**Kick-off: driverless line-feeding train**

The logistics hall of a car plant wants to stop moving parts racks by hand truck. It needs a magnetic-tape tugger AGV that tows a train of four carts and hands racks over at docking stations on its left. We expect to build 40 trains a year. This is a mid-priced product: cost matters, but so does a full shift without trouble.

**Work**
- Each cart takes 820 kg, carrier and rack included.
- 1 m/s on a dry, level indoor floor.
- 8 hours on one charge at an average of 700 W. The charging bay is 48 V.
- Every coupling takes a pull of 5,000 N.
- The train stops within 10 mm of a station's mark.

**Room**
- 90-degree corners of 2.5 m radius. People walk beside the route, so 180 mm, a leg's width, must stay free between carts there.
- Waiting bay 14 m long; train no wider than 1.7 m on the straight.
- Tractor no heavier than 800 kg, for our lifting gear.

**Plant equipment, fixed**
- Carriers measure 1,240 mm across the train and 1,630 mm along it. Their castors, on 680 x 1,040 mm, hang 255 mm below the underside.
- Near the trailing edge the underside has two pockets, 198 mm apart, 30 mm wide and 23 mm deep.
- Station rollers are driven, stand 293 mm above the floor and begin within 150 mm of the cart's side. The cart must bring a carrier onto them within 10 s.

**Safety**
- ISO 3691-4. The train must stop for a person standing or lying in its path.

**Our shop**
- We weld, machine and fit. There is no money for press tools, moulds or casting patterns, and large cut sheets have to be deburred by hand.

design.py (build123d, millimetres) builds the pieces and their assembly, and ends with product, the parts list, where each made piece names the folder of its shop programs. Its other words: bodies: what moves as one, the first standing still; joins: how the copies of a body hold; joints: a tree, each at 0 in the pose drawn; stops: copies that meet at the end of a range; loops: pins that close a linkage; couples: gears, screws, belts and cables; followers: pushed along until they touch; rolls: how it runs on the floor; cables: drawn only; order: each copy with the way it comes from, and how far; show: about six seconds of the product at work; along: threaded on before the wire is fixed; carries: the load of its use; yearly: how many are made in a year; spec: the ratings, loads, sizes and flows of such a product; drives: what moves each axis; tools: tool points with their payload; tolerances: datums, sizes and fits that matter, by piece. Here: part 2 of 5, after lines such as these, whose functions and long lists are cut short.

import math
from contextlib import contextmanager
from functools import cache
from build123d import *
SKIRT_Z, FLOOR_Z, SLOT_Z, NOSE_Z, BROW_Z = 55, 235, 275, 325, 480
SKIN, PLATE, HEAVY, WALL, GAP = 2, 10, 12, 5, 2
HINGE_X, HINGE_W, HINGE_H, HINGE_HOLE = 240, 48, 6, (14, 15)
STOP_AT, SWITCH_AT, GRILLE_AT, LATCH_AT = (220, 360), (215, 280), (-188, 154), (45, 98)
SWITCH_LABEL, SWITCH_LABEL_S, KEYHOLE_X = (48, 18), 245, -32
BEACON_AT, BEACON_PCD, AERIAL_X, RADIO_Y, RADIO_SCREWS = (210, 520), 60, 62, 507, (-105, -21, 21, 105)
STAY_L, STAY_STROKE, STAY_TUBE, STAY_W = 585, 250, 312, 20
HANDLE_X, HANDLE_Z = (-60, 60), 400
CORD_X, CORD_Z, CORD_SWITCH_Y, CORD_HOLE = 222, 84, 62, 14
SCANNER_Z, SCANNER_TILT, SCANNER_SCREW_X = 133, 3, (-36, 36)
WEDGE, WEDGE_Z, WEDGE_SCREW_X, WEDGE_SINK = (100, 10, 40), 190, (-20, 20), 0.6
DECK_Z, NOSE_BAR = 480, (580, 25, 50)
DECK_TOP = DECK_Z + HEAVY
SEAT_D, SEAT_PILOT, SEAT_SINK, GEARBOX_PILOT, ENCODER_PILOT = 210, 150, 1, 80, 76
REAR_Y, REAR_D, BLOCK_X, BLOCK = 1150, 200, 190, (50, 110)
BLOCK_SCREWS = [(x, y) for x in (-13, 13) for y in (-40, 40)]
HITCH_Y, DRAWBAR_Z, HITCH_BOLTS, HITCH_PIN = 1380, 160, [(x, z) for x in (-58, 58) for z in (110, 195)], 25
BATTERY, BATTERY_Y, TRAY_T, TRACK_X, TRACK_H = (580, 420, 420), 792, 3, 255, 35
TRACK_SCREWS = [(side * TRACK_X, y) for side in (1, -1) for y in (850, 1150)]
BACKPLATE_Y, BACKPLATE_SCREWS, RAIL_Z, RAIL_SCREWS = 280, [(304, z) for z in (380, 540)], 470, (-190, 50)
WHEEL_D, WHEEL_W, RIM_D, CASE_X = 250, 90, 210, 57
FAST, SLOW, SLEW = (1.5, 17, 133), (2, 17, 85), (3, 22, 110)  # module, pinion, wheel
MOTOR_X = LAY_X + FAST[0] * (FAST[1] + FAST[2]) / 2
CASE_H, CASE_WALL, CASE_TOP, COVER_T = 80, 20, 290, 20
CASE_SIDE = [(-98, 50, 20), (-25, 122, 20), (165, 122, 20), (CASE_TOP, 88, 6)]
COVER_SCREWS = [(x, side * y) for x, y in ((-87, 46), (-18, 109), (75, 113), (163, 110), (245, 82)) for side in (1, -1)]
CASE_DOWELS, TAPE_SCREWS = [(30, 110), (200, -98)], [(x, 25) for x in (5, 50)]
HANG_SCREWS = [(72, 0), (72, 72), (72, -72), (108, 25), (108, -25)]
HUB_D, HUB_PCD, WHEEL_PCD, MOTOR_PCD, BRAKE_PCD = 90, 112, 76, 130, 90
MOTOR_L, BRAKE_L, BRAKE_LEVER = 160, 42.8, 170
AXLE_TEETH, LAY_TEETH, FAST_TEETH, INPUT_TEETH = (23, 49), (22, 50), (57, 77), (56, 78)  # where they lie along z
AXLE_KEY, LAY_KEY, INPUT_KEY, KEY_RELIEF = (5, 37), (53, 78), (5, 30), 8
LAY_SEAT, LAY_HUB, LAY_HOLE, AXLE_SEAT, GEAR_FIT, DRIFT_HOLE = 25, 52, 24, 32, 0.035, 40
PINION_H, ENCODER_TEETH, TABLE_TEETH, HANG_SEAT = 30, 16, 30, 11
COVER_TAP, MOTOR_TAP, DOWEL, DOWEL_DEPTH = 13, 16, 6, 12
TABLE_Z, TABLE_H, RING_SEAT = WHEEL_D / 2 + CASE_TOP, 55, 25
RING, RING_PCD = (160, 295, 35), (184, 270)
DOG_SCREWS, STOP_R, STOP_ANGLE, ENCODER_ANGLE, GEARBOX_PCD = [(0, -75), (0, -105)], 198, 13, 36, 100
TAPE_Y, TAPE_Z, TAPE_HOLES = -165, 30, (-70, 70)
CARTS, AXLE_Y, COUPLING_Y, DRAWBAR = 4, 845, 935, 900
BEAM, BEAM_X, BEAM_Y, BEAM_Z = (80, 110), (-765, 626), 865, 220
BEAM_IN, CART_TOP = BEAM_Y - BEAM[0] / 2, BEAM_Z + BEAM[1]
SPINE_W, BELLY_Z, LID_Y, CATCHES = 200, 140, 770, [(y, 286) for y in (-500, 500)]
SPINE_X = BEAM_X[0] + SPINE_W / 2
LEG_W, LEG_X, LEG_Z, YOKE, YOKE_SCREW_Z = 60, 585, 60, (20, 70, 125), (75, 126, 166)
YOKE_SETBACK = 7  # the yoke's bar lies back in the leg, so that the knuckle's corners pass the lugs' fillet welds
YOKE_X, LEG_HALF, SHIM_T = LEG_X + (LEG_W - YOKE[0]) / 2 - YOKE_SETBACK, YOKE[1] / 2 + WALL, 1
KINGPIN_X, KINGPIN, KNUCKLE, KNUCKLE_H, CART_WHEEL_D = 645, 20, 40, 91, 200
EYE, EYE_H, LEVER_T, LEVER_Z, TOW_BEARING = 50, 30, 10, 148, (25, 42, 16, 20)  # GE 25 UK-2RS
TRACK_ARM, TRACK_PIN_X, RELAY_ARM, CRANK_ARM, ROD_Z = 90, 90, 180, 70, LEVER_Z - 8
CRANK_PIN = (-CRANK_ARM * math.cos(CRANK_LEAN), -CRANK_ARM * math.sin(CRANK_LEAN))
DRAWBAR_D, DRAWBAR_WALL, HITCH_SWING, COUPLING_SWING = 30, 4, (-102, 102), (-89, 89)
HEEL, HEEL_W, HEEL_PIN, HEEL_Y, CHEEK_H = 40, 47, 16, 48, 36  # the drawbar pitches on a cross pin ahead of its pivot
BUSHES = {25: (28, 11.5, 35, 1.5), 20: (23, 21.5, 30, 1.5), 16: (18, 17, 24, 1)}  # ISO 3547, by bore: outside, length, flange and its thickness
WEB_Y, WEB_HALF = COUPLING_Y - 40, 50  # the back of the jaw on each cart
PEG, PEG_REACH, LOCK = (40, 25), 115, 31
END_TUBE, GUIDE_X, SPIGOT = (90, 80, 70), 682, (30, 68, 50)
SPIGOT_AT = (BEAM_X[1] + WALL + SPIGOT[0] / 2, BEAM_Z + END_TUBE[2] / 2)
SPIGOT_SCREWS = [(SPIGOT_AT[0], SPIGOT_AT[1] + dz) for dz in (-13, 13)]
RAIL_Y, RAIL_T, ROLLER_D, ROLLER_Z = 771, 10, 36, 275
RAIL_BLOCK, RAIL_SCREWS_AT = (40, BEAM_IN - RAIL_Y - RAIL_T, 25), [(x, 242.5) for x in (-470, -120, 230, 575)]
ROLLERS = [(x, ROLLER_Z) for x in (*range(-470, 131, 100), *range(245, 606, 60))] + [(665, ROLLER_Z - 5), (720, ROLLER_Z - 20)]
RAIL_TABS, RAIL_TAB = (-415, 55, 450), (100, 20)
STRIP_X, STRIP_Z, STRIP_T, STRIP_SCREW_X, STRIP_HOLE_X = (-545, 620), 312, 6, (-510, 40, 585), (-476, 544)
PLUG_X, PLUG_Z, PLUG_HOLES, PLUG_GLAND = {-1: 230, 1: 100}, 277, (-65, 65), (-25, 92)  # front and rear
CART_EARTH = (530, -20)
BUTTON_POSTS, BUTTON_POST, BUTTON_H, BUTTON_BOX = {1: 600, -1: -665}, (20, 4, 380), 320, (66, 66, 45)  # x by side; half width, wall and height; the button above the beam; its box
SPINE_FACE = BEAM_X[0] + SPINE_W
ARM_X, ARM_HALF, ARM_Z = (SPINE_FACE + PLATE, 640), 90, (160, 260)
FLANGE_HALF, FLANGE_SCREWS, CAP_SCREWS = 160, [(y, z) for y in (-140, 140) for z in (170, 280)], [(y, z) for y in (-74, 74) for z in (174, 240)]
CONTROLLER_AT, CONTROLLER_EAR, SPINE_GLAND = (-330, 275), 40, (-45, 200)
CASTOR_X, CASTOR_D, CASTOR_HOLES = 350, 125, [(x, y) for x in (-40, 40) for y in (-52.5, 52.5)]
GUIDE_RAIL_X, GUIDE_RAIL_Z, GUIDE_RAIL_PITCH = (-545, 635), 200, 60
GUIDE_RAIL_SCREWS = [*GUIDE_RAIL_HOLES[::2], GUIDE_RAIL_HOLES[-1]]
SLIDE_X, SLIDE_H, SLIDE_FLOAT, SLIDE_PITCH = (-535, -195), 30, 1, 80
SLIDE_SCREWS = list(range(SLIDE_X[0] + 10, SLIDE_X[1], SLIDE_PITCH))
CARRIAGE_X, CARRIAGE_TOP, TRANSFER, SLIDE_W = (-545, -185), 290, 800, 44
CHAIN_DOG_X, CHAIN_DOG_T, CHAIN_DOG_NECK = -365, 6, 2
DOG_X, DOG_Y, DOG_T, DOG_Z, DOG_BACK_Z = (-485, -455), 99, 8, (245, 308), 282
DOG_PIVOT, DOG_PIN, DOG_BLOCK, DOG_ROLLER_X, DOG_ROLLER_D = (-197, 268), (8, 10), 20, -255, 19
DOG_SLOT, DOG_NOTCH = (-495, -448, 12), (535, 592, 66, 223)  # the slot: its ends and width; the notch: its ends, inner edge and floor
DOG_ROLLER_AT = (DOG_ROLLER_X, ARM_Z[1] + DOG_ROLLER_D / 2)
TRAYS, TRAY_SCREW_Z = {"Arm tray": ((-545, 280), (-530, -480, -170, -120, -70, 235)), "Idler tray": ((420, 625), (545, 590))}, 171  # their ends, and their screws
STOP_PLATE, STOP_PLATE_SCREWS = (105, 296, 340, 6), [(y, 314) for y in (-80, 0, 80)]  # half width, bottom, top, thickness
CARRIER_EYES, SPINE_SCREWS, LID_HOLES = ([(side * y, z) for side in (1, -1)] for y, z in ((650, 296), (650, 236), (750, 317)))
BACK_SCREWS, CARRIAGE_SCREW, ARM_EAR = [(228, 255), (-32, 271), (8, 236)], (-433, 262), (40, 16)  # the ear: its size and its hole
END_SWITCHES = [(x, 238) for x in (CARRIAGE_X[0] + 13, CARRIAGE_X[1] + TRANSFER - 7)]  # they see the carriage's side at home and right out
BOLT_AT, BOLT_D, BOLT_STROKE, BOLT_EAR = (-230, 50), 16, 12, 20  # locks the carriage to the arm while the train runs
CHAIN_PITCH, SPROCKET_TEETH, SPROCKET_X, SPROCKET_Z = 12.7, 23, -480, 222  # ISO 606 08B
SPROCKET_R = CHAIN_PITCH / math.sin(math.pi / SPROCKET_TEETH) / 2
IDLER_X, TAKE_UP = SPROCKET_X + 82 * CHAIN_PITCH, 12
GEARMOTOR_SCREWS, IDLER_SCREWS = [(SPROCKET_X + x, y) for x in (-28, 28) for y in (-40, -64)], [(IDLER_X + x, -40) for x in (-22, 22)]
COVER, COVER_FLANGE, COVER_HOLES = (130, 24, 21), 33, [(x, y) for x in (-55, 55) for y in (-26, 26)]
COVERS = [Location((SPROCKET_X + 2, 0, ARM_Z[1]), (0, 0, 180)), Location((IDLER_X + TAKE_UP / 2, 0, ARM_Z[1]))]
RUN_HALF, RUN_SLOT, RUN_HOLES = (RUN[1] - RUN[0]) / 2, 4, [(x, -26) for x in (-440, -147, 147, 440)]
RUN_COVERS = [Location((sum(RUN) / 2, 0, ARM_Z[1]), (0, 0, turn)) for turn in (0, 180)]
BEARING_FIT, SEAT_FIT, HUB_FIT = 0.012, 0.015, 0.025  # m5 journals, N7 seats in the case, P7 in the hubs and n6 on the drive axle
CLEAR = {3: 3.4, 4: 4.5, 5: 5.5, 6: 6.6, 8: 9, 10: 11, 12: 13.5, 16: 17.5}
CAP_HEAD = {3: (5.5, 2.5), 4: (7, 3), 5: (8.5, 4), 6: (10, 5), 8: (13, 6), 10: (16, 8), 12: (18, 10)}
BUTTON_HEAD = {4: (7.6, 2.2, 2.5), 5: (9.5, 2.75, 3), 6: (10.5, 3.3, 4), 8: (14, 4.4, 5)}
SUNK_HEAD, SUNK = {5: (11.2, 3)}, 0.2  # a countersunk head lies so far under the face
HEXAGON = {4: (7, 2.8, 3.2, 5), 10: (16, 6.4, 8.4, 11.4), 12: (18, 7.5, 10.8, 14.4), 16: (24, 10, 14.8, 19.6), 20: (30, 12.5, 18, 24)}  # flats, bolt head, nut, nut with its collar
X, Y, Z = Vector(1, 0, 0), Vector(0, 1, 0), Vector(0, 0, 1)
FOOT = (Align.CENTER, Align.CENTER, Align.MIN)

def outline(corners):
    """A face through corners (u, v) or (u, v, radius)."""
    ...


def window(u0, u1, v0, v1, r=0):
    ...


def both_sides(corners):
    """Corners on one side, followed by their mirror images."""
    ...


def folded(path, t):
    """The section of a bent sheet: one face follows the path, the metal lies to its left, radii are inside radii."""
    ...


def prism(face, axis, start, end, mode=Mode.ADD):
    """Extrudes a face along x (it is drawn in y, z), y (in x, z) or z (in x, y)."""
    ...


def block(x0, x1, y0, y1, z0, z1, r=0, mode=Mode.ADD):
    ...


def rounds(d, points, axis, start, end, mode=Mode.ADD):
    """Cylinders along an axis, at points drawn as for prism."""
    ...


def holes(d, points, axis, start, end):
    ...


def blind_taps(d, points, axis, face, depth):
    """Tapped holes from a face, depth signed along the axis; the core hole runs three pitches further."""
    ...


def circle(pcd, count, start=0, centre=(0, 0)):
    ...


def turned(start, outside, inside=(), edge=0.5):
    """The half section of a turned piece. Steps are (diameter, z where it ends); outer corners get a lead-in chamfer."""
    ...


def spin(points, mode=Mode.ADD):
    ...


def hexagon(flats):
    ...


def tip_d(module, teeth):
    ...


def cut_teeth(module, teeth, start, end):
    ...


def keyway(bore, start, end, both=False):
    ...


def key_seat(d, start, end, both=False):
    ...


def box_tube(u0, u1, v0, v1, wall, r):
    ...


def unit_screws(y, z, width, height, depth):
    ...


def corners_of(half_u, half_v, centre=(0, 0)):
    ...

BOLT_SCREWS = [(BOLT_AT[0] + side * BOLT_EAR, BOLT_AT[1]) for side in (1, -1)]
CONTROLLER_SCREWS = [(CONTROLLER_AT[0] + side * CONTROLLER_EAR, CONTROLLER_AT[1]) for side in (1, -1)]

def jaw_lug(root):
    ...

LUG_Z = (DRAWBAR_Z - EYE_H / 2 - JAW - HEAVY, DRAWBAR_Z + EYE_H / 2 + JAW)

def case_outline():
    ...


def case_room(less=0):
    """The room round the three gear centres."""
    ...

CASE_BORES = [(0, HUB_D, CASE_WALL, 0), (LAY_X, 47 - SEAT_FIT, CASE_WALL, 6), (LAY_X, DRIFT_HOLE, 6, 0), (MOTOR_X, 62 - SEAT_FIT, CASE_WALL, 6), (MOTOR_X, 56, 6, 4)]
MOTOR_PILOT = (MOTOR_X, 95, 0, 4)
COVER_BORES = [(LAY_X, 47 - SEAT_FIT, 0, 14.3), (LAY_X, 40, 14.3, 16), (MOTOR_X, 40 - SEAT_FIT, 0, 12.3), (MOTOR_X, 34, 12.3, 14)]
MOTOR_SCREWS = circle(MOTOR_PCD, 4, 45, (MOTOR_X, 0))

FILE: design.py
def make_gear_case():
    with BuildPart() as case:
        prism(case_outline(), "z", 0, CASE_H)
        prism(case_room(), "z", CASE_WALL, CASE_H, Mode.SUBTRACT)
        for x, d, start, end in [*CASE_BORES, MOTOR_PILOT]:
            holes(d, [(x, 0)], "z", start, end)
        holes(10, circle(HUB_PCD, 6, 30), "z", 0, CASE_WALL)
        holes(8, [p for p in MOTOR_SCREWS if p[0] < MOTOR_X], "z", 0, CASE_WALL)
        blind_taps(8, [p for p in MOTOR_SCREWS if p[0] > MOTOR_X], "z", 0, MOTOR_TAP)
        blind_taps(6, COVER_SCREWS, "z", CASE_H, -COVER_TAP)
        holes(DOWEL, CASE_DOWELS, "z", CASE_H, CASE_H - DOWEL_DEPTH)
        blind_taps(10, [(y, x - CASE_X) for x, y in HANG_SCREWS], "x", CASE_TOP, -22)
        blind_taps(6, TAPE_SCREWS, "y", CASE_SIDE[1][1], -15)
    return case.part


def make_gear_cover():
    with BuildPart() as cover:
        prism(case_outline(), "z", 0, COVER_T)
        for x, d, start, end in COVER_BORES:
            holes(d, [(x, 0)], "z", start, end)
        holes(CLEAR[6], COVER_SCREWS, "z", 0, COVER_T)
        holes(DOWEL, CASE_DOWELS, "z", 0, COVER_T)
    return cover.part


AXLE_SHOULDER, AXLE_GEAR, AXLE_NUT, TAPER_35 = -66, 5, 42, (35, 72, 18.25, 17, 15)  # 30207: bore, outside, width, cone, cup


def make_bearing_hub():
    seat = TAPER_35[1] - HUB_FIT
    with BuildPart() as hub:
        revolve(turned(-75, [(HUB_D, -12), (136, 0), (HUB_D - 0.03, 10)], [(seat, AXLE_SHOULDER + TAPER_35[2]), (64, AXLE_GEAR - TAPER_35[2]), (seat, 10)], 1), Axis.Z)
        holes(CLEAR[10], circle(HUB_PCD, 6, 30), "z", -12, 0)
    return hub.part


def make_drive_axle():
    with BuildPart() as axle:
        revolve(turned(-100, [(39.97, -90), (100, -78), (45, AXLE_SHOULDER), (TAPER_35[0] + HUB_FIT, AXLE_GEAR - 1), (AXLE_SEAT + GEAR_FIT, 39), (27.6, AXLE_NUT), (30, 52)]), Axis.Z)
        holes(10, circle(WHEEL_PCD, 6, 30), "z", -90, -78)
        key_seat(AXLE_SEAT, *AXLE_KEY, both=True)
    return axle.part


def make_bearing_spacer():
    """The nut clamps gear, cones and spacer solid. The spacer is faced to the measured stack, for 0.03 to 0.05 of end play."""
    end = AXLE_GEAR - TAPER_35[3]
    with BuildPart() as spacer:
        revolve(turned(AXLE_SHOULDER + TAPER_35[3], [(45, end)], [(TAPER_35[0] + 0.2, end)]), Axis.Z)
    return spacer.part


def make_drive_wheel():
    with BuildPart() as wheel:
        revolve(turned(0, [(RIM_D, WHEEL_W)], [(40, 12), (RIM_D - 30, WHEEL_W)], 1), Axis.Z)
        holes(CLEAR[10], circle(WHEEL_PCD, 6, 30), "z", 0, 12)
    return wheel.part


def make_axle_gear():
    with BuildPart() as gear:
        revolve(turned(AXLE_GEAR, [(50, AXLE_TEETH[0]), (tip_d(SLOW[0], SLOW[2]), AXLE_TEETH[1])], [(AXLE_SEAT, AXLE_NUT), (64, AXLE_TEETH[1])]), Axis.Z)
        cut_teeth(SLOW[0], SLOW[2], *AXLE_TEETH)
        keyway(AXLE_SEAT, AXLE_GEAR, AXLE_NUT, both=True)
    return gear.part


def make_layshaft():
    with BuildPart() as shaft:
        revolve(turned(6, [(20 + BEARING_FIT, CASE_WALL), (26, LAY_TEETH[0]), (tip_d(*SLOW[:2]), LAY_TEETH[1]), (28.5, LAY_HUB), (LAY_SEAT + GEAR_FIT, CASE_H), (20 + BEARING_FIT, CASE_H + 14)]), Axis.Z)
        cut_teeth(*SLOW[:2], *LAY_TEETH)
        key_seat(LAY_SEAT, *LAY_KEY)
    return shaft.part


def make_lay_gear():
    with BuildPart() as gear:
        revolve(turned(LAY_HUB, [(50, FAST_TEETH[0]), (tip_d(FAST[0], FAST[2]), FAST_TEETH[1])], [(LAY_SEAT, FAST_TEETH[1])]), Axis.Z)
        cut_teeth(FAST[0], FAST[2], *FAST_TEETH)
        keyway(LAY_SEAT, LAY_HUB, FAST_TEETH[1])
        holes(LAY_HOLE, circle(115, 6, 30), "z", *FAST_TEETH)
    return gear.part


def make_input_shaft():
    with BuildPart() as shaft:
        revolve(turned(5, [(35 + BEARING_FIT, CASE_WALL), (41, 24), (32, 40), (20, INPUT_TEETH[0]), (tip_d(*FAST[:2]), INPUT_TEETH[1]), (21, CASE_H), (17 + BEARING_FIT, CASE_H + 12)], [(19, 32), (18, 36), (0, CASE_H + 12)]), Axis.Z)
        cut_teeth(*FAST[:2], *INPUT_TEETH)
        keyway(19, *INPUT_KEY)
        holes(KEY_RELIEF, [(0, INPUT_KEY[1])], "x", 0, 20)  # the slotting tool runs out into it
    return shaft.part


def make_turntable():
    with BuildPart() as table:
        revolve(turned(0, [(318, TABLE_TEETH), (tip_d(SLEW[0], SLEW[2]), TABLE_H)], [(100, RING_SEAT - 3), (243, RING_SEAT), (RING[1] + 0.04, TABLE_H)], 1), Axis.Z)
        cut_teeth(SLEW[0], SLEW[2], TABLE_TEETH, TABLE_H)
        holes(10, circle(RING_PCD[1], 12, 15) + DOG_SCREWS, "z", 0, RING_SEAT)
        holes(CLEAR[10], HANG_SCREWS, "z", 0, RING_SEAT)
        holes(17.5, HANG_SCREWS, "z", HANG_SEAT, RING_SEAT)
    return table.part


SEAT_H = DECK_Z + SEAT_SINK - TABLE_Z - RING_SEAT - RING[2]


def make_seat_ring():
    with BuildPart() as ring:
        revolve(turned(-6, [(RING[0] - 0.04, 0), (SEAT_D, SEAT_H), (SEAT_PILOT - 0.16, SEAT_H + 10)], [(130, SEAT_H + 10)], 1), Axis.Z)
        holes(CLEAR[10], circle(RING_PCD[0], 12, 15), "z", 0, SEAT_H)
    return ring.part


def make_steering_pinion():
    with BuildPart() as pinion:
        revolve(turned(0, [(tip_d(*SLEW[:2]), PINION_H)], [(20.02, PINION_H)]), Axis.Z)
        cut_teeth(*SLEW[:2], 0, PINION_H)
        keyway(20, 0, PINION_H)
    return pinion.part


def make_encoder_pinion():
    with BuildPart() as pinion:
        revolve(turned(0, [(tip_d(*SLEW[:2]), ENCODER_TEETH), (30, 30)], [(10, 30)]), Axis.Z)
        cut_teeth(*SLEW[:2], 0, ENCODER_TEETH)
        holes(5, [(0, 24)], "x", 0, 15)
    return pinion.part


def make_steering_dog():
    with BuildPart() as dog:
        block(-16, 16, -STOP_R - 12, -58, -HEAVY, 0, 4)
        holes(CLEAR[10], DOG_SCREWS, "z", -HEAVY, 0)
    return dog.part


def make_stop_post():
    with BuildPart() as post:
        revolve(turned(TABLE_Z - 15 - DECK_Z, [(24, 0)], edge=1), Axis.Z)
        blind_taps(10, [(0, 0)], "z", 0, -21)
    return post.part


def make_tape_bracket():
    """Aluminium, so that it leaves the tape's field alone."""
    y, z = -CASE_SIDE[1][1], TAPE_Z + 18
    with BuildPart() as bracket:
        prism(folded([(y - 30, z), (y, z, 4), (y, 190)], TRAY_T), "x", CASE_X + 5, CASE_X + 55)
        block(-90, CASE_X + 55, TAPE_Y - 22, TAPE_Y + 22, z, z + TRAY_T, 3)
        holes(CLEAR[6], [(CASE_X + dx, WHEEL_D / 2 + dz) for dz, dx in TAPE_SCREWS], "y", y - TRAY_T, y)
        holes(CLEAR[4], [(x, TAPE_Y) for x in TAPE_HOLES], "z", z, z + TRAY_T)
        holes(12, [(30, TAPE_Y)], "z", z, z + TRAY_T)
    return bracket.part


# Rear wheels
TAPER_30, STUB_SHOULDER, STUB_NUT = (30, 62, 17.25, 16, 14), 22, 78  # 30206


def make_axle_block():
    top = FLOOR_Z - HEAVY - REAR_D / 2
    with BuildPart() as bar:
        block(-BLOCK[0] / 2, BLOCK[0] / 2, -BLOCK[1] / 2, BLOCK[1] / 2, -40, top)
        holes(25, [(0, 0)], "x", -BLOCK[0] / 2, BLOCK[0] / 2)
        blind_taps(12, BLOCK_SCREWS, "z", top, -22)
    return bar.part


def make_stub_axle():
    with BuildPart() as stub:
        revolve(turned(-76, [(20, -49), (16.4, -44), (25.03, 0), (55, 8), (40, STUB_SHOULDER), (30, STUB_NUT - 4), (22.6, STUB_NUT - 1), (25, STUB_NUT + 9)], edge=1), Axis.Z)
    return stub.part


def make_rear_hub():
    seat = TAPER_30[1] - HUB_FIT
    with BuildPart() as hub:
        revolve(turned(12, [(170, 92)], [(seat, STUB_SHOULDER + TAPER_30[2]), (54, STUB_NUT - TAPER_30[2]), (seat, 92)], 1), Axis.Z)
        holes(25, circle(116, 6, 30), "z", 12, 92)
    return hub.part


# Carts
def cart_beam(end):
    half = end * BEAM[0] / 2
    with BuildPart() as beam:
        prism(box_tube(-BEAM[0] / 2, BEAM[0] / 2, BEAM_Z, CART_TOP, WALL, 2 * WALL), "x", BEAM_X[0] + WALL, BEAM_X[1])
        holes(5, [(x, STRIP_Z) for x in STRIP_SCREW_X], "y", -half, 0)
        holes(5, [(PLUG_X[end] + x, PLUG_Z) for x in PLUG_HOLES], "y", half, 0)
        holes(24, [(PLUG_X[end], PLUG_Z)], "y", half, 0)  # cable ways
        holes(20, [(SPINE_X, PLUG_Z)], "y", -half, 0)
        if end > 0:
            holes(5, [CART_EARTH], "z", BEAM_Z, BEAM_Z + WALL)
        else:
            holes(16, [(x, 0) for x in BUTTON_POSTS.values()], "z", CART_TOP - WALL, CART_TOP)  # cable ways
    return beam.part


def make_front_beam():
    return cart_beam(-1)


def make_rear_beam():
    return cart_beam(1)


def make_beam_cap():
    with BuildPart() as cap:
        prism(window(-BEAM[0] / 2, BEAM[0] / 2, BEAM_Z, CART_TOP, 2 * WALL), "x", 0, WALL)
    return cap.part


def make_button_post():
    """Its own x points out from the cart."""
    half, wall, height = BUTTON_POST
    with BuildPart() as post:
        prism(box_tube(-half, half, -half, half, wall, 2 * wall), "z", 0, height)
        holes(4, [(0, BUTTON_H + dz) for dz, _ in unit_screws(0, 0, *BUTTON_BOX)], "x", 0, half)
        holes(16, [(0, BUTTON_H)], "x", 0, half)  # cable way
    return post.part


def make_end_tube():
    length, width, height = END_TUBE
    with BuildPart() as tube:
        prism(box_tube(-width / 2, width / 2, BEAM_Z, BEAM_Z + height, 5, 8), "x", BEAM_X[1] + WALL, BEAM_X[1] + WALL + length)
        holes(CLEAR[12], [(GUIDE_X, 0)], "z", BEAM_Z + height - 5, BEAM_Z + height)
        holes(CLEAR[8], SPIGOT_SCREWS, "y", -width / 2, 0)
    return tube.part


def make_end_spigot():
    """Two screws draw the end tube's front wall against it; behind it 2 mm are free for the tube's raw bore."""
    face = WALL - END_TUBE[1] / 2
    with BuildPart() as spigot:
        with Locations((SPIGOT_AT[0], face + SPIGOT[1] / 2, SPIGOT_AT[1])):
            Box(*SPIGOT)
        blind_taps(8, SPIGOT_SCREWS, "y", face, 14)
    return spigot.part


def make_end_plate():
    with BuildPart() as plate:
        prism(window(-END_TUBE[1] / 2, END_TUBE[1] / 2, BEAM_Z, BEAM_Z + END_TUBE[2], 8), "x", 0, WALL)
        holes(36, [(0, BEAM_Z + END_TUBE[2] / 2)], "x", 0, WALL)
        holes(9, [(28, BEAM_Z + END_TUBE[2] / 2 + dz) for dz in (-15, 15)], "x", 0, WALL)
    return plate.part


def make_spine():
    half = SPINE_W / 2
    with BuildPart() as spine:
        prism(folded([(half, BELLY_Z), *both_sides([(half, CART_TOP - SKIN, WALL)]), (-half, BEAM_Z)], WALL), "y", -BEAM_IN, BEAM_IN)
        for end in (1, -1):
            prism(outline([(end * (FLANGE_HALF + 25), BELLY_Z), (end * 255, BEAM_Z, 110), (end * BEAM_IN, BEAM_Z), (end * BEAM_IN, BELLY_Z)]), "x", -half, half, Mode.SUBTRACT)
            block(-60, 60, end * 420 - 250, end * 420 + 250, CART_TOP - 10, CART_TOP, 10, Mode.SUBTRACT)  # reaches the linkage
        holes(20, [SPINE_GLAND], "x", 0, half)
        holes(CLEAR[10], FLANGE_SCREWS, "x", 0, half)
        holes(CLEAR[5], CONTROLLER_SCREWS, "x", 0, half)
        holes(5, CATCHES, "x", 0, half)
        holes(8, SPINE_SCREWS, "x", 0, half)
        holes(8, BACK_SCREWS, "x", -half, 0)
        holes(12, CARRIER_EYES, "x", 0, half)
    return spine.part


def make_spine_lid():
    half = SPINE_W / 2 + SKIN + 0.5
    with BuildPart() as lid:
        prism(folded(both_sides([(half, CART_TOP - 24), (half, CART_TOP, SKIN)]), SKIN), "y", -LID_Y, LID_Y)
        block(half - 10, half, -FLANGE_HALF - 3, FLANGE_HALF + 3, BEAM_Z, CART_TOP, mode=Mode.SUBTRACT)
        holes(9, LID_HOLES, "x", 0, half)
    return lid.part


def make_cart_leg():
    """The yoke's bar seats on one flange; a shim, picked at assembly, fills the play at the other."""
    half, wide = LEG_W / 2, LEG_HALF + SHIM_T
    with BuildPart() as leg:
        prism(folded([(half, wide), (-half, wide, WALL), (-half, -LEG_HALF, WALL), (half, -LEG_HALF)], WALL), "z", LEG_Z, BEAM_Z)
        holes(CLEAR[8], [(YOKE_X - LEG_X, z) for z in YOKE_SCREW_Z], "y", -LEG_HALF, wide)
    return leg.part


def make_yoke_shim():
    through = ("y", YOKE[1] / 2, YOKE[1] / 2 + SHIM_T)
    with BuildPart() as shim:
        prism(window(-YOKE[0] / 2, YOKE[0] / 2, LEG_Z, LEG_Z + YOKE[2], 2), *through)
        holes(CLEAR[8], [(0, z) for z in YOKE_SCREW_Z], *through)
    return shim.part


def make_yoke_bar():
    with BuildPart() as bar:
        block(-YOKE[0] / 2, YOKE[0] / 2, -YOKE[1] / 2, YOKE[1] / 2, LEG_Z, LEG_Z + YOKE[2], 1)  # bright flat; its round edges lead it in
        for side in (1, -1):
            blind_taps(8, [(0, z) for z in YOKE_SCREW_Z], "y", side * YOKE[1] / 2, -side * 14)
    return bar.part


def make_kingpin_lug():
    mouth, off = LEG_X + LEG_W / 2 - KINGPIN_X, BEAM_Y - AXLE_Y
    root, near, far = mouth - YOKE_SETBACK, off - YOKE[1] / 2 + 2, off + YOKE[1] / 2 - 4
    with BuildPart() as lug:
        prism(outline([(root, near), (mouth, near), (0, -20, 30), (20, -20, 12), (20, 16, 18), (mouth, far), (root, far)]), "z", -HEAVY / 2, HEAVY / 2)
        holes(KINGPIN, [(0, 0)], "z", -HEAVY / 2, HEAVY / 2)
    return lug.part


def bush_seat(bore, axis, start, end):
    """The seat of two flanged bushes to ISO 3547. Both mouths are chamfered for the radius under the flange, which equals the wall."""
    outside, _, _, wall = BUSHES[bore]
    holes(outside, [(0, 0)], axis, start, end)
    chamfer(edges().filter_by(GeomType.CIRCLE), wall)


def make_knuckle():
    with BuildPart() as knuckle:
        Box(KNUCKLE, KNUCKLE, KNUCKLE_H, align=FOOT)
        bush_seat(KINGPIN, "z", 0, KNUCKLE_H)
    return knuckle.part


def make_cart_stub():
    with BuildPart() as stub:
        revolve(turned(0, [(32, 10), (19.9, 57), (13, 61), (16, 80)], edge=1), Axis.Z)
    return stub.part


def make_knuckle_arm():
    """Leaves the barrel on the wheel's side, so that it passes the leg at full lock."""
    with BuildPart() as arm:
        prism(outline([(0, KNUCKLE / 2), (KNUCKLE / 2, KNUCKLE / 2), (13, TRACK_ARM + 14, 12), (-14, TRACK_ARM + 14, 12)]), "z", -LEVER_T / 2, LEVER_T / 2)
        holes(10, [(0, TRACK_ARM)], "z", -LEVER_T / 2, LEVER_T / 2)
    return arm.part


def make_pivot_plate():
    with BuildPart() as plate:
        prism(outline(both_sides([(40, -30, 10), (PEG_REACH + 28, 0, 10), (PEG_REACH + 28, 80, 10)])), "z", -HEAVY, 0)
    return plate.part


def make_stop_peg():
    """Its face, y = 0, meets the lever's edge."""
    z = LEVER_Z + LEVER_T / 2
    with BuildPart() as peg:
        block(-PEG[0] / 2, PEG[0] / 2, -PEG[1], 0, z - 12, BEAM_Z - HEAVY)
        holes(12, [(0, z)], "y", -PEG[1], 0)
    return peg.part


def make_coupling_plate():
    with BuildPart() as plate:
        block(-WEB_HALF - 8, WEB_HALF + 8, -30, WEB_Y - AXLE_Y + 8, -HEAVY, 0, 5)
    return plate.part


def make_coupling_web():
    """Carries both lugs, and is the backstop for the next cart's eye."""
    with BuildPart() as web:
        prism(outline(both_sides([(WEB_HALF, LUG_Z[0] - 8, 10), (WEB_HALF, BEAM_Z - HEAVY)])), "y", WEB_Y - HEAVY, WEB_Y)
    return web.part


def make_coupling_lug():
    return jaw_lug(WEB_Y - COUPLING_Y)


def make_crank_plate():
    with BuildPart() as plate:
        block(-SPINE_W / 2, SPINE_W / 2, -30, 30, -HEAVY, 0)
    return plate.part


JOURNAL = EYE_H + 2 * BUSHES[HITCH_PIN][3] + 0.4
PIN_FOOT = DRAWBAR_Z - JOURNAL / 2


def make_pivot_pin():
    with BuildPart() as pin:
        revolve(turned(-30, [(20, -5), (16.4, 0), (HITCH_PIN - 0.03, JOURNAL), (36, BEAM_Z - HEAVY - PIN_FOOT)], edge=1), Axis.Z)
    return pin.part


def make_eye_block():
    with BuildPart() as eye:
        Box(EYE, EYE, EYE_H)
        bush_seat(HITCH_PIN, "z", -EYE_H / 2, EYE_H / 2)
    return eye.part


TOW_SEAT, TOW_SEAT_DEPTH, TOW_SHOULDER = TOW_BEARING[1] - HUB_FIT, (EYE_H + TOW_BEARING[2]) / 2, 38  # ISO 12240-1: the outer ring is pressed down onto a shoulder


def make_tow_eye():
    with BuildPart() as eye:
        Box(EYE, EYE, EYE_H)
        holes(TOW_SHOULDER, [(0, 0)], "z", -EYE_H / 2, EYE_H / 2)
        holes(TOW_SEAT, [(0, 0)], "z", EYE_H / 2 - TOW_SEAT_DEPTH, EYE_H / 2)
    return eye.part


def make_drawbar():
    with BuildPart() as bar:
        rounds(DRAWBAR_D, [(0, 0)], "y", EYE / 2, DRAWBAR - HEEL_Y - HEEL / 2)
        holes(DRAWBAR_D - 2 * DRAWBAR_WALL, [(0, 0)], "y", EYE / 2, DRAWBAR - HEEL_Y - HEEL / 2)
    return bar.part


def make_drawbar_heel():
    with BuildPart() as heel:
        Box(HEEL_W, HEEL, HEEL)
        bush_seat(HEEL_PIN, "x", -HEEL_W / 2, HEEL_W / 2)
    return heel.part

def make_drawbar_cheek():
    r, through = CHEEK_H / 2, ("x", -PLATE / 2, PLATE / 2)
    with BuildPart() as cheek:
        prism(outline([(15, -r, 5), (15, r, 5), (-HEEL_Y - r, r, r), (-HEEL_Y - r, -r, r)]), *through)
        holes(HEEL_PIN, [(-HEEL_Y, 0)], *through)
    return cheek.part


def make_steering_lever():
    with BuildPart() as lever:
        prism(outline(both_sides([(PEG_REACH + PEG[0] / 2, EYE / 2, 3), (PEG_REACH + PEG[0] / 2, 50, 10), (TRACK_PIN_X + 18, TRACK_ARM + 16, 15), (18, TRACK_ARM + 16, 25), (14, RELAY_ARM + 15, 10)])), "z", 0, LEVER_T)
        holes(10, [(-TRACK_PIN_X, TRACK_ARM), (TRACK_PIN_X, TRACK_ARM), (0, RELAY_ARM)], "z", 0, LEVER_T)
    return lever.part


def make_bell_crank():
    e, (x, y) = EYE / 2, CRANK_PIN
    with BuildPart() as crank:
        prism(outline([(20, e), (-e, e), (-e, -22), (x - 16, y - 15, 12), (x - 16, y + 16, 12), (-22, 34, 20), (-14, RELAY_ARM + 16, 10), (15, RELAY_ARM + 16, 10)]), "z", 0, LEVER_T)
        holes(10, [(0, RELAY_ARM), CRANK_PIN], "z", 0, LEVER_T)
    return crank.part


def make_roller_rail():
    start, foot, top, through = SPINE_FACE + 10, BEAM_Z - 6, ROLLER_Z + 12, ("y", -RAIL_T / 2, RAIL_T / 2)
    with BuildPart() as rail:
        prism(outline([(start, foot, 3), (600, foot), (640, foot + 24), (742, foot + 24, 6), (742, top - 18, 6), (670, top - 3), (610, top), (start, top, 3)]), *through)
        for x in RAIL_TABS:
            prism(window(x - RAIL_TAB[0] / 2, x + RAIL_TAB[0] / 2, foot - RAIL_TAB[1], foot + 10, 3), *through)
            prism(window(x - RAIL_TAB[0] / 2 + RAIL_T, x + RAIL_TAB[0] / 2 - RAIL_T, foot - 2 * RAIL_TAB[1], foot, 3), *through, Mode.SUBTRACT)
        holes(10, ROLLERS, *through)
        holes(CLEAR[10], RAIL_SCREWS_AT, *through)
    return rail.part


def make_rail_block():
    width, length, height = RAIL_BLOCK
    with BuildPart() as spacer:
        block(-width / 2, width / 2, -height / 2, height / 2, -length, 0)
        blind_taps(10, [(0, 0)], "z", 0, -18)
    return spacer.part


def make_guide_strip():
    """Its rubbing face is z = 0; the screws lie under it."""
    with BuildPart() as strip:
        block(*STRIP_X, -12.5, 12.5, -STRIP_T, 0)
        holes(13, [(x, 0) for x in STRIP_HOLE_X], "z", -STRIP_T, 0)
        with Locations(*[(x, 0) for x in STRIP_SCREW_X]):
            CounterSinkHole(CLEAR[5] / 2, SUNK_HEAD[5][0] / 2 + SUNK, STRIP_T, 90)
    return strip.part


def make_stop_plate():
    half, low, high, t = STOP_PLATE
    with BuildPart() as plate:
        prism(window(-half, half, low, high, 3), "x", ARM_X[0], ARM_X[0] + t)
        holes(CLEAR[5], STOP_PLATE_SCREWS, "x", ARM_X[0], ARM_X[0] + t)
    return plate.part


def make_plug_pad():
    with BuildPart() as pad:
        prism(window(-85, 65, PLUG_Z - 40, PLUG_Z + 40, 3), "y", -WALL, 0)
        holes(9, [(-45, PLUG_Z), (25, PLUG_Z)], "y", -WALL, 0)
    return pad.part


def make_middle_arm():
    with BuildPart() as arm:
        prism(folded(both_sides([(ARM_HALF, ARM_Z[0]), (ARM_HALF, ARM_Z[1], WALL)]), WALL), "x", *ARM_X)
        top = ("z", ARM_Z[1] - WALL, ARM_Z[1])
        for x, more in ((SPROCKET_X, 0), (IDLER_X, TAKE_UP)):
            prism(window(x - 55, x + 55 + more, -15, 15, 4), *top, Mode.SUBTRACT)
        holes(CLEAR[6], GEARMOTOR_SCREWS, *top)
        r = CLEAR[6] / 2
        for x, y in IDLER_SCREWS:  # slots to take up the chain
            prism(window(x - r, x + TAKE_UP + r, y - r, y + r, r), *top, Mode.SUBTRACT)
        holes(5, [(x, GUIDE_RAIL_Z) for x in GUIDE_RAIL_SCREWS], "y", -ARM_HALF, ARM_HALF)
        holes(CLEAR[5], [(x, TRAY_SCREW_Z) for _, screws in TRAYS.values() for x in screws], "y", -ARM_HALF, ARM_HALF)
        holes(12, END_SWITCHES, "y", 0, ARM_HALF)
        holes(BOLT_D + 0.5, [BOLT_AT], *top)
        holes(CLEAR[5], BOLT_SCREWS, *top)
        holes(5, [tuple((cover * Pos(hole)).position)[:2] for cover in COVERS for hole in COVER_HOLES], *top)
        holes(5, [tuple((cover * Pos(hole)).position)[:2] for cover in RUN_COVERS for hole in RUN_HOLES], *top)
        start, end, edge, floor = DOG_NOTCH
        ear, hole = ARM_EAR
        for side in (1, -1):
            block(start, end, side * edge, side * ARM_HALF, floor, ARM_Z[1], mode=Mode.SUBTRACT)
            prism(outline([(ARM_X[1] - ear, ARM_Z[0]), (ARM_X[1] - ear, ARM_Z[0] - ear, 3), (ARM_X[1], ARM_Z[0] - ear, 3), (ARM_X[1], ARM_Z[0])]), "y", side * (ARM_HALF - WALL), side * ARM_HALF)
        holes(hole, [(ARM_X[1] - ear / 2, ARM_Z[0] - ear / 2)], "y", -ARM_HALF, ARM_HALF)
    return arm.part


def make_sprocket_cover():
    half, wide, high = COVER[0] / 2, COVER[1] / 2, COVER[2] - SKIN
    with BuildPart() as cover:
        prism(folded(both_sides([(-COVER_FLANGE, 0), (-wide, 0, SKIN), (-wide, high, SKIN)]), SKIN), "x", -half, half)
        prism(folded([(half, high), (half + 3, high, SKIN), (half + 3, 1)], SKIN), "y", SKIN + 1 - wide, wide - SKIN - 1)  # closes the far end
        holes(CLEAR[5], COVER_HOLES, "z", 0, SKIN)
    return cover.part


def make_chain_cover():
    """One of two like halves over the chain's upper run."""
    wide, high = COVER[1] / 2, COVER[2] - SKIN
    with BuildPart() as cover:
        prism(folded([(-COVER_FLANGE, 0), (-wide, 0, SKIN), (-wide, high, SKIN), (-RUN_SLOT / 2, high)], SKIN), "x", -RUN_HALF, RUN_HALF)
        holes(CLEAR[5], RUN_HOLES, "z", 0, SKIN)
    return cover.part


def arm_tray(ends, screws):
    """Closes the arm from below, over the chain's lower run and its sprockets."""
    half = ARM_HALF - WALL - 0.2
    with BuildPart() as tray:
        prism(folded(both_sides([(-half, TRAY_SCREW_Z + 12), (-half, TRAY_SCREW_Z - 15, TRAY_T)]), TRAY_T), "x", *ends)
        holes(5, [(x, TRAY_SCREW_Z) for x in screws], "y", -half, half)
    return tray.part


def make_arm_tray():
    return arm_tray(*TRAYS["Arm tray"])


def make_idler_tray():
    return arm_tray(*TRAYS["Idler tray"])


def make_arm_cap():
    with BuildPart() as cap:
        prism(window(-ARM_HALF, ARM_HALF, *ARM_Z, 2 * WALL), "x", ARM_X[1], ARM_X[1] + WALL)
        prism(window(-ARM_HALF - 18, ARM_HALF + 18, GUIDE_RAIL_Z - 22, GUIDE_RAIL_Z + 22, 3), "x", ARM_X[1], ARM_X[1] + WALL)  # ears keep the blocks on the rails
        holes(CLEAR[5], CAP_SCREWS, "x", ARM_X[1], ARM_X[1] + WALL)
    return cap.part


def make_arm_flange():
    with BuildPart() as flange:
        through = ("x", SPINE_FACE, ARM_X[0])
        prism(window(-FLANGE_HALF, FLANGE_HALF, BELLY_Z + 5, CART_TOP - 4, 5), *through)
        holes(CLEAR[10], FLANGE_SCREWS, *through)
        holes(30, [SPINE_GLAND], *through)
        holes(5, STOP_PLATE_SCREWS, *through)
    return flange.part


def make_dock_flag():
    """Closes the arm's end; the station's sensor looks at its tongue."""
    x, half = ARM_X[1] - WALL, ARM_HALF - WALL
    with BuildPart() as flag:
        prism(folded([(x, ARM_Z[1] - 2 * WALL - 1), (x, BELLY_Z - 5, WALL), (x + 55, BELLY_Z - 5)], WALL), "y", -half, half)
        holes(5, CAP_SCREWS, "x", x, x + WALL)
    return flag.part


def make_castor_plate():
    with BuildPart() as plate:
        block(-60, 60, -ARM_HALF - 5, ARM_HALF + 5, -LEVER_T, 0, 4)
        holes(8, CASTOR_HOLES, "z", -LEVER_T, 0)
    return plate.part


def make_carriage():
    half = ARM_HALF + SLIDE_H + WALL
    with BuildPart() as carriage:
        prism(folded(both_sides([(half, GUIDE_RAIL_Z - 28), (half, CARRIAGE_TOP, WALL)]), WALL), "x", *CARRIAGE_X)
        holes(CLEAR[5], [(x, GUIDE_RAIL_Z) for x in SLIDE_SCREWS], "y", -half, half)
        holes(5, [CARRIAGE_SCREW], "y", -half, 0)
        top = ("z", CARRIAGE_TOP - WALL, CARRIAGE_TOP)
        holes(BOLT_D + 2, [BOLT_AT], *top)
        for y in (-DOG_Y, DOG_Y):
            prism(window(*DOG_SLOT[:2], y - DOG_SLOT[2] / 2, y + DOG_SLOT[2] / 2, 2), *top, Mode.SUBTRACT)
    return carriage.part


def make_chain_dog():
    """Takes the pins of the connecting links at the chain's two ends, with side play between their plates. Its neck is milled thin, to pass the slot in the chain's cover."""
    run = SPROCKET_Z + SPROCKET_R
    with BuildPart() as dog:
        prism(window(-25, 25, run - 6, run + 6), "y", -CHAIN_DOG_T / 2, CHAIN_DOG_T / 2)
        prism(window(-25, 25, run, CARRIAGE_TOP - WALL), "y", -CHAIN_DOG_NECK / 2, CHAIN_DOG_NECK / 2)
        holes(4.5, [(side * 1.5 * CHAIN_PITCH, run) for side in (1, -1)], "y", -CHAIN_DOG_T / 2, CHAIN_DOG_T / 2)
    return dog.part


def make_carrier_dog():
    """It stands in a pocket of the carrier, and pushes, pulls and holds it. Carriers change over only at the plant's docking stations,
    whose driven rollers lie level with the cart's, 293 above the floor, and begin within 150 of its open side."""
    (back, front), (heel, top), (x, z), r = DOG_X, DOG_Z, DOG_PIVOT, DOG_BLOCK / 2
    through = ("y", -DOG_T / 2, DOG_T / 2)
    with BuildPart() as dog:
        prism(outline([(back, heel), (front, heel, 20), (x + r, z - r, r), (x + r, DOG_BACK_Z, r), (front, DOG_BACK_Z, 3), (front, top, 4), (back, top, 4)]), *through)
        holes(DOG_PIN[0] + 0.1, [DOG_PIVOT], *through)
        holes(8, [DOG_ROLLER_AT], *through)
    return dog.part


def dog_turn(point, z):
    """Degrees that a dog rises until this point of it stands at the height z."""
    reach = math.dist(point, DOG_PIVOT)
    return round(math.degrees(math.asin((z - DOG_PIVOT[1]) / reach) - math.asin((point[1] - DOG_PIVOT[1]) / reach)), 3)


# Its heel comes to lie on the slider; when it pulls, its back bears against the carriage
DOG_SWING = [dog_turn((DOG_X[0], DOG_Z[0]), GUIDE_RAIL_Z + SLIDE_W / 2), dog_turn((DOG_SLOT[1], DOG_BACK_Z), CARRIAGE_TOP - WALL)]


def make_dog_block():
    length = ARM_HALF + SLIDE_H - DOG_Y - DOG_PIN[1] / 2
    with BuildPart() as boss:
        block(-DOG_BLOCK / 2, DOG_BLOCK / 2, -DOG_BLOCK / 2, DOG_BLOCK / 2, -length, 0)
        holes(6, [(0, 0)], "z", -length, 0)
    return boss.part


# Standard parts and bought units
@cache
def make_cap_screw(d, length):
    head, flats = CAP_HEAD[d]
    with BuildPart() as screw:
        spin([(0, -length), (d / 2, -length), (d / 2, 0), (head / 2, 0), (head / 2, d), (0, d)])
        prism(hexagon(flats), "z", 0.45 * d, d, Mode.SUBTRACT)
    return screw.part


@cache
def make_button_screw(d, length):
    head, height, flats = BUTTON_HEAD[d]
    with BuildPart() as screw:
        spin([(0, -length), (d / 2, -length), (d / 2, 0), (head / 2, 0), (head / 2, 0.3 * height), (0.3 * head, height), (0, height)])
        prism(hexagon(flats), "z", 0.4 * height, height, Mode.SUBTRACT)
    return screw.part


def make_sunk_screw(d, length):
    head, flats = SUNK_HEAD[d]
    with BuildPart() as screw:
        spin([(0, -length), (d / 2, -length), (d / 2, (d - head) / 2), (head / 2, 0), (0, 0)])
        prism(hexagon(flats), "z", -0.45 * d, 0, Mode.SUBTRACT)
    return screw.part


def make_hex_bolt(d, length):
    with BuildPart() as bolt:
        prism(hexagon(HEXAGON[d][0]), "z", 0, HEXAGON[d][1])
        rounds(d, [(0, 0)], "z", 0, -length)
    return bolt.part


def make_lock_nut(d):
    flats, _, height, overall = HEXAGON[d]
    with BuildPart() as nut:
        prism(hexagon(flats), "z", 0, height)
        rounds(0.9 * flats, [(0, 0)], "z", 0, overall)
        holes(d, [(0, 0)], "z", 0, overall)
    return nut.part


def make_thin_nut(d):
    with BuildPart() as nut:
        prism(hexagon(HEXAGON[d][0]), "z", 0, d / 2)
        holes(d, [(0, 0)], "z", 0, d / 2)
    return nut.part


def sleeve(bore, outside, length, start=0):
    with BuildPart() as ring:
        spin([(bore / 2, start), (outside / 2, start), (outside / 2, start + length), (bore / 2, start + length)])
    return ring.part


def stepped(start, outside, inside=()):
    with BuildPart() as part:
        revolve(turned(start, outside, inside, 0), Axis.Z)
    return part.part


def flatted(start, outside, flat, z0, z1):
    with BuildPart() as shaft:
        revolve(turned(start, outside, edge=0), Axis.Z)
        block(flat, flat + 5, -10, 10, z0, z1, mode=Mode.SUBTRACT)
    return shaft.part


def slotted_nut(d, outside):
    with BuildPart() as nut:
        add(sleeve(d, outside, 7))
        with PolarLocations(outside / 2, 4):
            Box(4, 5, 7, align=FOOT, mode=Mode.SUBTRACT)
    return nut.part


def ball_ring(size, outer):
    bore, outside, width = size
    split = round(bore + 0.32 * (outside - bore), 1)
    return sleeve(split + 0.06, outside, width) if outer else sleeve(bore, split, width)


def taper_ring(size, outer):
    bore, outside, total, cone, cup = size
    small, large = outside / 2 - 7.2, outside / 2 - 3.6
    with BuildPart() as ring:
        if outer:
            spin([(small, 0), (outside / 2, 0), (outside / 2, cup), (large, cup)])
        else:
            lean = (large - small) / cup
            spin([(bore / 2, total - cone), (small + lean * (total - cone) - 0.03, total - cone), (large - 0.03, cup), (bore / 2 + 6, total), (bore / 2, total)])
    return ring.part


def slewing_ring(outer):
    split = sum(RING[:2]) / 2
    with BuildPart() as ring:
        add(stepped(0, [(RING[1], RING[2])], [(split + 0.1, 11), (split + 10.1, 24), (split + 0.1, RING[2])]) if outer
            else stepped(0, [(split, 11.05), (split + 10, 23.95), (split, RING[2])], [(RING[0], RING[2])]))
        holes(11 if outer else 10, circle(RING_PCD[outer], 12, 15), "z", 0, RING[2])
        if outer:
            holes(17.5, circle(RING_PCD[1], 12, 15), "z", RING[2] - 10.8, RING[2])
    return ring.part


def parallel_key(width, height, length):
    with BuildPart() as key:
        prism(window(-width / 2, width / 2, 0, length, width / 2), "x", 0, height)
    return key.part


def tyre(bore, outside, width):
    with BuildPart() as tread:
        spin([(bore / 2, 0), (outside / 2, 0, 6), (outside / 2, width, 6), (bore / 2, width)])
    return tread.part


def make_traction_motor():
    with BuildPart() as motor:
        block(-55, 55, -55, 55, -12, 0, 3)
        revolve(turned(-MOTOR_L, [(108, -12), (94.97, 3.5)]), Axis.Z)
        block(-25, 20, -80, -45, -117, -62, 3)  # terminal box
        revolve(turned(-MOTOR_L, [(14.1, -140), (70.6, -20), (19.1, 3.5)], edge=0), Axis.Z, mode=Mode.SUBTRACT)
        holes(CLEAR[8], circle(MOTOR_PCD, 4, 45), "z", -12, 0)
        holes(5, circle(BRAKE_PCD, 3), "z", -MOTOR_L, 14 - MOTOR_L)
    return motor.part


def make_traction_rotor():
    tail = -MOTOR_L - BRAKE_L - 14
    with BuildPart() as rotor:
        revolve(turned(tail, [(14, -139.95), (70, -20.05), (18.97, 30)], edge=0), Axis.Z)
        block(5.5, 8, -8, 8, tail, -MOTOR_L, mode=Mode.SUBTRACT)
        key_seat(19, 8, 28)
    return rotor.part


def make_brake():
    with BuildPart() as brake:
        revolve(turned(0, [(103, BRAKE_L)], [(78, 7.2), (32, BRAKE_L)]), Axis.Z)
        holes(5.3, circle(BRAKE_PCD, 3), "z", 0, BRAKE_L)
        holes(4, circle(66, 2, 90), "z", BRAKE_L, BRAKE_L - 10)
        prism(folded([(8, 56), (-60, 56, 30), (-60, -56, 30), (8, -56)], 3), "z", 13, 27)
        for side in (1, -1):
            rounds(8, [(0, 20)], "y", side * 50, side * 58)
        rounds(8, [(0, 20)], "x", -59, 10 - BRAKE_LEVER)
        rounds(20, [(0, 20)], "x", 25 - BRAKE_LEVER, -BRAKE_LEVER)
        with Locations(Rot(0, 0, 45) * Pos(55, 0, 4)):  # the switch on its armature
            Box(12, 14, 24, align=FOOT)
    return brake.part


def make_brake_disc():
    with BuildPart() as disc:
        revolve(turned(0.1, [(76, 7.1), (28, 20)], [(14.02, 20)], 0), Axis.Z)
        block(5.52, 9, -5, 5, 0.1, 20)
    return disc.part


def make_motor_encoder():
    with BuildPart() as encoder:
        revolve(turned(0, [(76, 3), (54, 24)], [(14.1, 15), (0, 24)], 0), Axis.Z)
        holes(CLEAR[4], circle(66, 2, 90), "z", 0, 3)
    return encoder.part


GEARBOX_H = 110


def make_steering_gearbox():
    with BuildPart() as gearbox:
        block(-45, 45, -45, 45, 0, 10, 4)
        revolve(turned(-5, [(GEARBOX_PILOT - 0.03, GEARBOX_H - 14)]), Axis.Z)
        prism(outline([(*p, 6) for p in circle(100, 4)]), "z", GEARBOX_H - 14, GEARBOX_H)
        revolve(turned(-5, [(25.1, 5), (56.1, 50), (36.1, GEARBOX_H - 10), (30.1, GEARBOX_H - 4), (50, GEARBOX_H)], edge=0), Axis.Z, mode=Mode.SUBTRACT)
        holes(CLEAR[6], circle(GEARBOX_PCD, 4, 45), "z", 0, 10)
        holes(5, circle(70, 4), "z", GEARBOX_H, GEARBOX_H - 12)
    return gearbox.part


PINION_Z = TABLE_Z + 28


def make_gearbox_output():
    foot = PINION_Z - DECK_TOP
    with BuildPart() as shaft:
        revolve(turned(foot + 2, [(20, foot + 30), (25, 5.05), (56, 49.95)], edge=0), Axis.Z)
        key_seat(20, foot + 6, foot + 26)
        holes(6, [(0, 0)], "z", foot + 2, foot + 18)
    return shaft.part


def make_gearbox_input():
    with BuildPart() as sun:
        revolve(turned(50.05, [(36, GEARBOX_H - 10.05), (30, GEARBOX_H - 5)], [(0, GEARBOX_H - 32), (14, GEARBOX_H - 5)], 0), Axis.Z)
        block(5.5, 8, -5, 5, GEARBOX_H - 32, GEARBOX_H - 5)
    return sun.part


def make_steering_motor():
    with BuildPart() as motor:
        block(-30, 30, -30, 30, 0, 8, 3)
        revolve(turned(-3, [(49.97, 0), (58, 125)]), Axis.Z)
        block(25, 42, -12, 12, 85, 120, 2)  # plugs
        revolve(turned(-3, [(14.1, 12), (36.6, 90)], edge=0), Axis.Z, mode=Mode.SUBTRACT)
        holes(CLEAR[5], circle(70, 4, 45), "z", 0, 8)
        holes(9.5, circle(70, 4, 45), "z", 8, 125)
    return motor.part


def make_steering_encoder():
    with BuildPart() as encoder:
        block(-42, 42, -42, 42, 0, 5, 3)
        revolve(turned(-6, [(ENCODER_PILOT - 0.03, 0), (58, 55)]), Axis.Z)
        revolve(turned(-6, [(10.1, 5), (20.1, 25)], edge=0), Axis.Z, mode=Mode.SUBTRACT)
        holes(CLEAR[4], corners_of(36, 36), "z", 0, 5)
    return encoder.part


def eared_unit(width, height, depth, hole=5):
    """A closed unit on a base with two screw ears."""
    with BuildPart() as unit:
        block(-width / 2 - 16, width / 2 + 16, -min(height, 40) / 2, min(height, 40) / 2, 0, 3, 3)
        block(-width / 2, width / 2, -height / 2, height / 2, 0, depth, 3)
        holes(CLEAR[hole], unit_screws(0, 0, width, height, depth), "z", 0, 3)
    return unit.part


def make_cord_switch():
    with BuildPart() as switch:
        add(eared_unit(32, 62, 44))
        for d, end in ((6, -54), (11, -46)):  # plunger, and the adjuster on it
            rounds(d, [(0, CORD_Z - SKIRT_Z - WALL)], "y", -31 if d == 6 else -36, end)
    return switch.part


def make_cord_eye():
    with BuildPart() as eye:
        spin([(0, 0), (5, 0), (5, 4), (3.5, 10), (0, 10)])
        with Locations(Plane((0, 0, 15), z_dir=X)):
            Torus(6, 1.5)
        holes(4, [(0, 0)], "z", 0, 8.5)
    return eye.part


def tapped_unit(x, y, height, d, points, start=0):
    """A closed unit with tapped holes in the face that it stands on."""
    with BuildPart() as unit:
        block(*x, *y, start, height, 3)
        holes(d, points, "z", 0, 12)
    return unit.part


def make_fan():
    with BuildPart() as fan:
        block(-60, 60, -60, 60, 0, 25, 5)
        holes(114, [(0, 0)], "z", 0, 25)
        rounds(44, [(0, 0)], "z", 0, 22)
        with PolarLocations(39, 7):
            Box(40, 18, 2, rotation=(35, 0, 0), align=(Align.CENTER, Align.MIN, Align.MIN))
        holes(CLEAR[4], corners_of(52.5, 52.5), "z", 0, 25)
    return fan.part


def make_din_rail():  # EN 60715, 35 x 7.5
    with BuildPart() as rail:
        prism(outline(both_sides([(13.5, 0), (13.5, 6.5), (17.5, 6.5), (17.5, 7.5), (12.5, 7.5), (12.5, 1)])), "x", -225, 85)
        holes(CLEAR[5], [(x, 0) for x in RAIL_SCREWS], "z", 0, 1)
    return rail.part


def rail_module(width, height, depth):
    with BuildPart() as module:
        block(-width / 2, width / 2, -height / 2, height / 2, 4, depth, 2)
        prism(outline(both_sides([(15, 4), (15, 6.5), (17.5, 6.5), (17.5, 7.5)])), "x", -width / 2, width / 2, Mode.SUBTRACT)
    return module.part


def make_battery():
    with BuildPart() as battery:
        block(-BATTERY[0] / 2, BATTERY[0] / 2, 0, BATTERY[1], 0, BATTERY[2], 6)
        block(8 - BATTERY[0] / 2, BATTERY[0] / 2 - 8, 8, BATTERY[1] - 8, BATTERY[2] - 20, BATTERY[2], 3, Mode.SUBTRACT)
        rounds(30, [(x, y) for x in range(-235, 236, 94) for y in range(60, 361, 100)], "z", BATTERY[2] - 20, BATTERY[2] - 4)  # 24 cell caps
    return battery.part


def make_roller_track():
    with BuildPart() as track:
        prism(outline(both_sides([(20, 0), (20, TRACK_H - 6), (17, TRACK_H - 6), (17, 3)])), "y", BATTERY_Y + 10, BATTERY_Y + BATTERY[1] - 5)
        rounds(28, [(y, TRACK_H - 14) for y in range(BATTERY_Y + 28, BATTERY_Y + 400, 60)], "x", -17, 17)
        holes(CLEAR[8], [(0, y) for x, y in TRACK_SCREWS if x > 0], "z", 0, 3)
    return track.part


SCANNER_MID = -52


def make_scanner():
    """Its back lies on y = 0; the scan plane is 116 above its foot."""
    with BuildPart() as scanner:
        prism(outline(both_sides([(51, 0), (51, -105, 45)])), "z", 0, 92)
        holes(5, [(x, WEDGE_Z - SCANNER_Z) for x in SCANNER_SCREW_X], "y", 0, -10)
    return scanner.part


def make_scanner_window():
    with BuildPart() as hood:
        spin([(0, 92), (40, 92), (47, 140), (47, 152, 4), (0, 152)])
    return hood.part


def make_eye_bolt():  # DIN 580 M12
    with BuildPart() as bolt:
        spin([(0, -20.5), (6, -20.5), (6, 0), (15, 0), (15, 4), (9, 10), (0, 10)])
        with Locations(Plane((0, 0, 27.5), z_dir=X)):
            Torus(21, 6)
    return bolt.part


def make_beacon_base():
    with BuildPart() as base:
        spin([(0, 0), (40, 0), (40, 9, 2), (13, 9, 5), (13, 105), (27, 122), (27, 150), (0, 150)])
        holes(CLEAR[5], circle(BEACON_PCD, 3, 90), "z", 0, 9)
    return base.part


def make_beacon_lens():
    with BuildPart() as lens:
        spin([(0, 150), (29, 150), (29, 300, 4), (0, 300)])
        for z in (200, 250):  # the seams between its three modules
            spin([(28, z), (29, z - 1), (29, z + 1)], Mode.SUBTRACT)
    return lens.part


def make_radio():
    with BuildPart() as radio:
        block(-115, 115, -30, 45, -38, 0, 3)
        rounds(6.35, [(-AERIAL_X, 0), (AERIAL_X, 0)], "z", 0, 9)  # SMA
        holes(4, [(x, 0) for x in RADIO_SCREWS], "z", 0, -8)
    return radio.part


def make_pocket():
    with BuildPart() as pocket:
        block(-165, 165, -118, 118, 0, 1, 4)
        block(-155, 155, -108, 108, 0, 1, mode=Mode.SUBTRACT)
    return pocket.part


def hinge_leaf(fixed):
    """A surface hinge: the pin lies along x, the fixed leaf toward +y."""
    side, third = 1 if fixed else -1, HINGE_W / 6
    with BuildPart() as leaf:
        block(-HINGE_W / 2, HINGE_W / 2, side * 6.5, side * HINGE_W / 2, 0, 5, 3)
        for start, end in ((-3 * third, -third - 0.1), (third + 0.1, 3 * third)) if fixed else ((-third, third),):
            rounds(11, [(0, HINGE_H)], "x", start, end)
            block(start, end, 0, side * 10, 1, 5)
        rounds(5.1 if fixed else 5, [(0, HINGE_H)], "x", -3 * third, 3 * third, Mode.SUBTRACT if fixed else Mode.ADD)
        holes(CLEAR[5], [(x, side * HINGE_HOLE[1]) for x in (-HINGE_HOLE[0], HINGE_HOLE[0])], "z", 0, 5)
    return leaf.part


def stay_half(outer):
    """Half of a gas spring along x, about its eye. Drawn out, its piston meets the rod's guide."""
    way, guide = -1 if outer else 1, STAY_TUBE - 8
    with BuildPart() as half:
        rounds(16, [(0, 0)], "z", 0.2 - STAY_W / 2, STAY_W / 2 - 0.2)
        block(0, way * 20, -6, 6, -5, 5)
        if outer:
            rounds(18, [(0, 0)], "x", -20, -STAY_TUBE)
            holes(15, [(0, 0)], "x", -26, -guide)
            holes(8.2, [(0, 0)], "x", -guide, -STAY_TUBE)
        else:
            rounds(8, [(0, 0)], "x", 20, STAY_L - guide)
            rounds(14.8, [(0, 0)], "x", STAY_L - guide, STAY_L - guide + 20)
        holes(8.1, [(0, 0)], "z", -STAY_W / 2, STAY_W / 2)
    return half.part


def make_hood_handle():
    left, right = HANDLE_X
    with BuildPart() as handle:
        prism(folded([(right + 6, 0), (right + 6, 45, 10), (left - 6, 45, 10), (left - 6, 0)], 12), "y", -8, 8)
        holes(6, [(x, 0) for x in HANDLE_X], "z", 0, 14)
    return handle.part


def stick_on(width, height):
    with BuildPart() as label:
        block(-width / 2, width / 2, -height / 2, height / 2, 0, 1, 2)
    return label.part


def piano_leaf(fixed):
    side = 1 if fixed else -1
    with BuildPart() as leaf:
        block(3, 4.5, side * 2, side * 22, -130, 130)
        for start, end in ((-130, -50.1), (50.1, 130)) if fixed else ((-50, 50),):
            rounds(6, [(0, 0)], "z", start, end)
            block(0, 4.5, side * 1.6, side * 2.8, start, end)
        rounds(3.1 if fixed else 3, [(0, 0)], "z", -130, 130, Mode.SUBTRACT if fixed else Mode.ADD)
    return leaf.part


def lock_housing(flush):
    with BuildPart() as housing:
        if flush:
            block(-LATCH_AT[0] - 68, 68 - LATCH_AT[0], -18.5, 18.5, 0, 6, 4)
            block(-LATCH_AT[0] - 58, -18, -10, 10, 6, 9, 4)
            rounds(14, [(KEYHOLE_X - LATCH_AT[0], 0)], "z", 9, 10.5)
            block(KEYHOLE_X - LATCH_AT[0] - 4, KEYHOLE_X - LATCH_AT[0] + 4, -1, 1, 7, 10.5, mode=Mode.SUBTRACT)
        revolve(turned(-12, [(22, 0), (28, 6)], [(12.1, 3), (18.1, 6)], 0), Axis.Z)
        revolve(turned(-12, [(12.1, 3), (18.1, 6)], edge=0), Axis.Z, mode=Mode.SUBTRACT)
    return housing.part


def make_lock_spindle():
    with BuildPart() as spindle:
        revolve(turned(-12.1, [(12, 3.05), (18, 10)], edge=0), Axis.Z)
        block(-4, 4, -4, 4, -15, -12.1)
        block(-1, 1, -6, 6, 7, 10, mode=Mode.SUBTRACT)
        holes(5, [(0, 0)], "z", -15, -5)
    return spindle.part
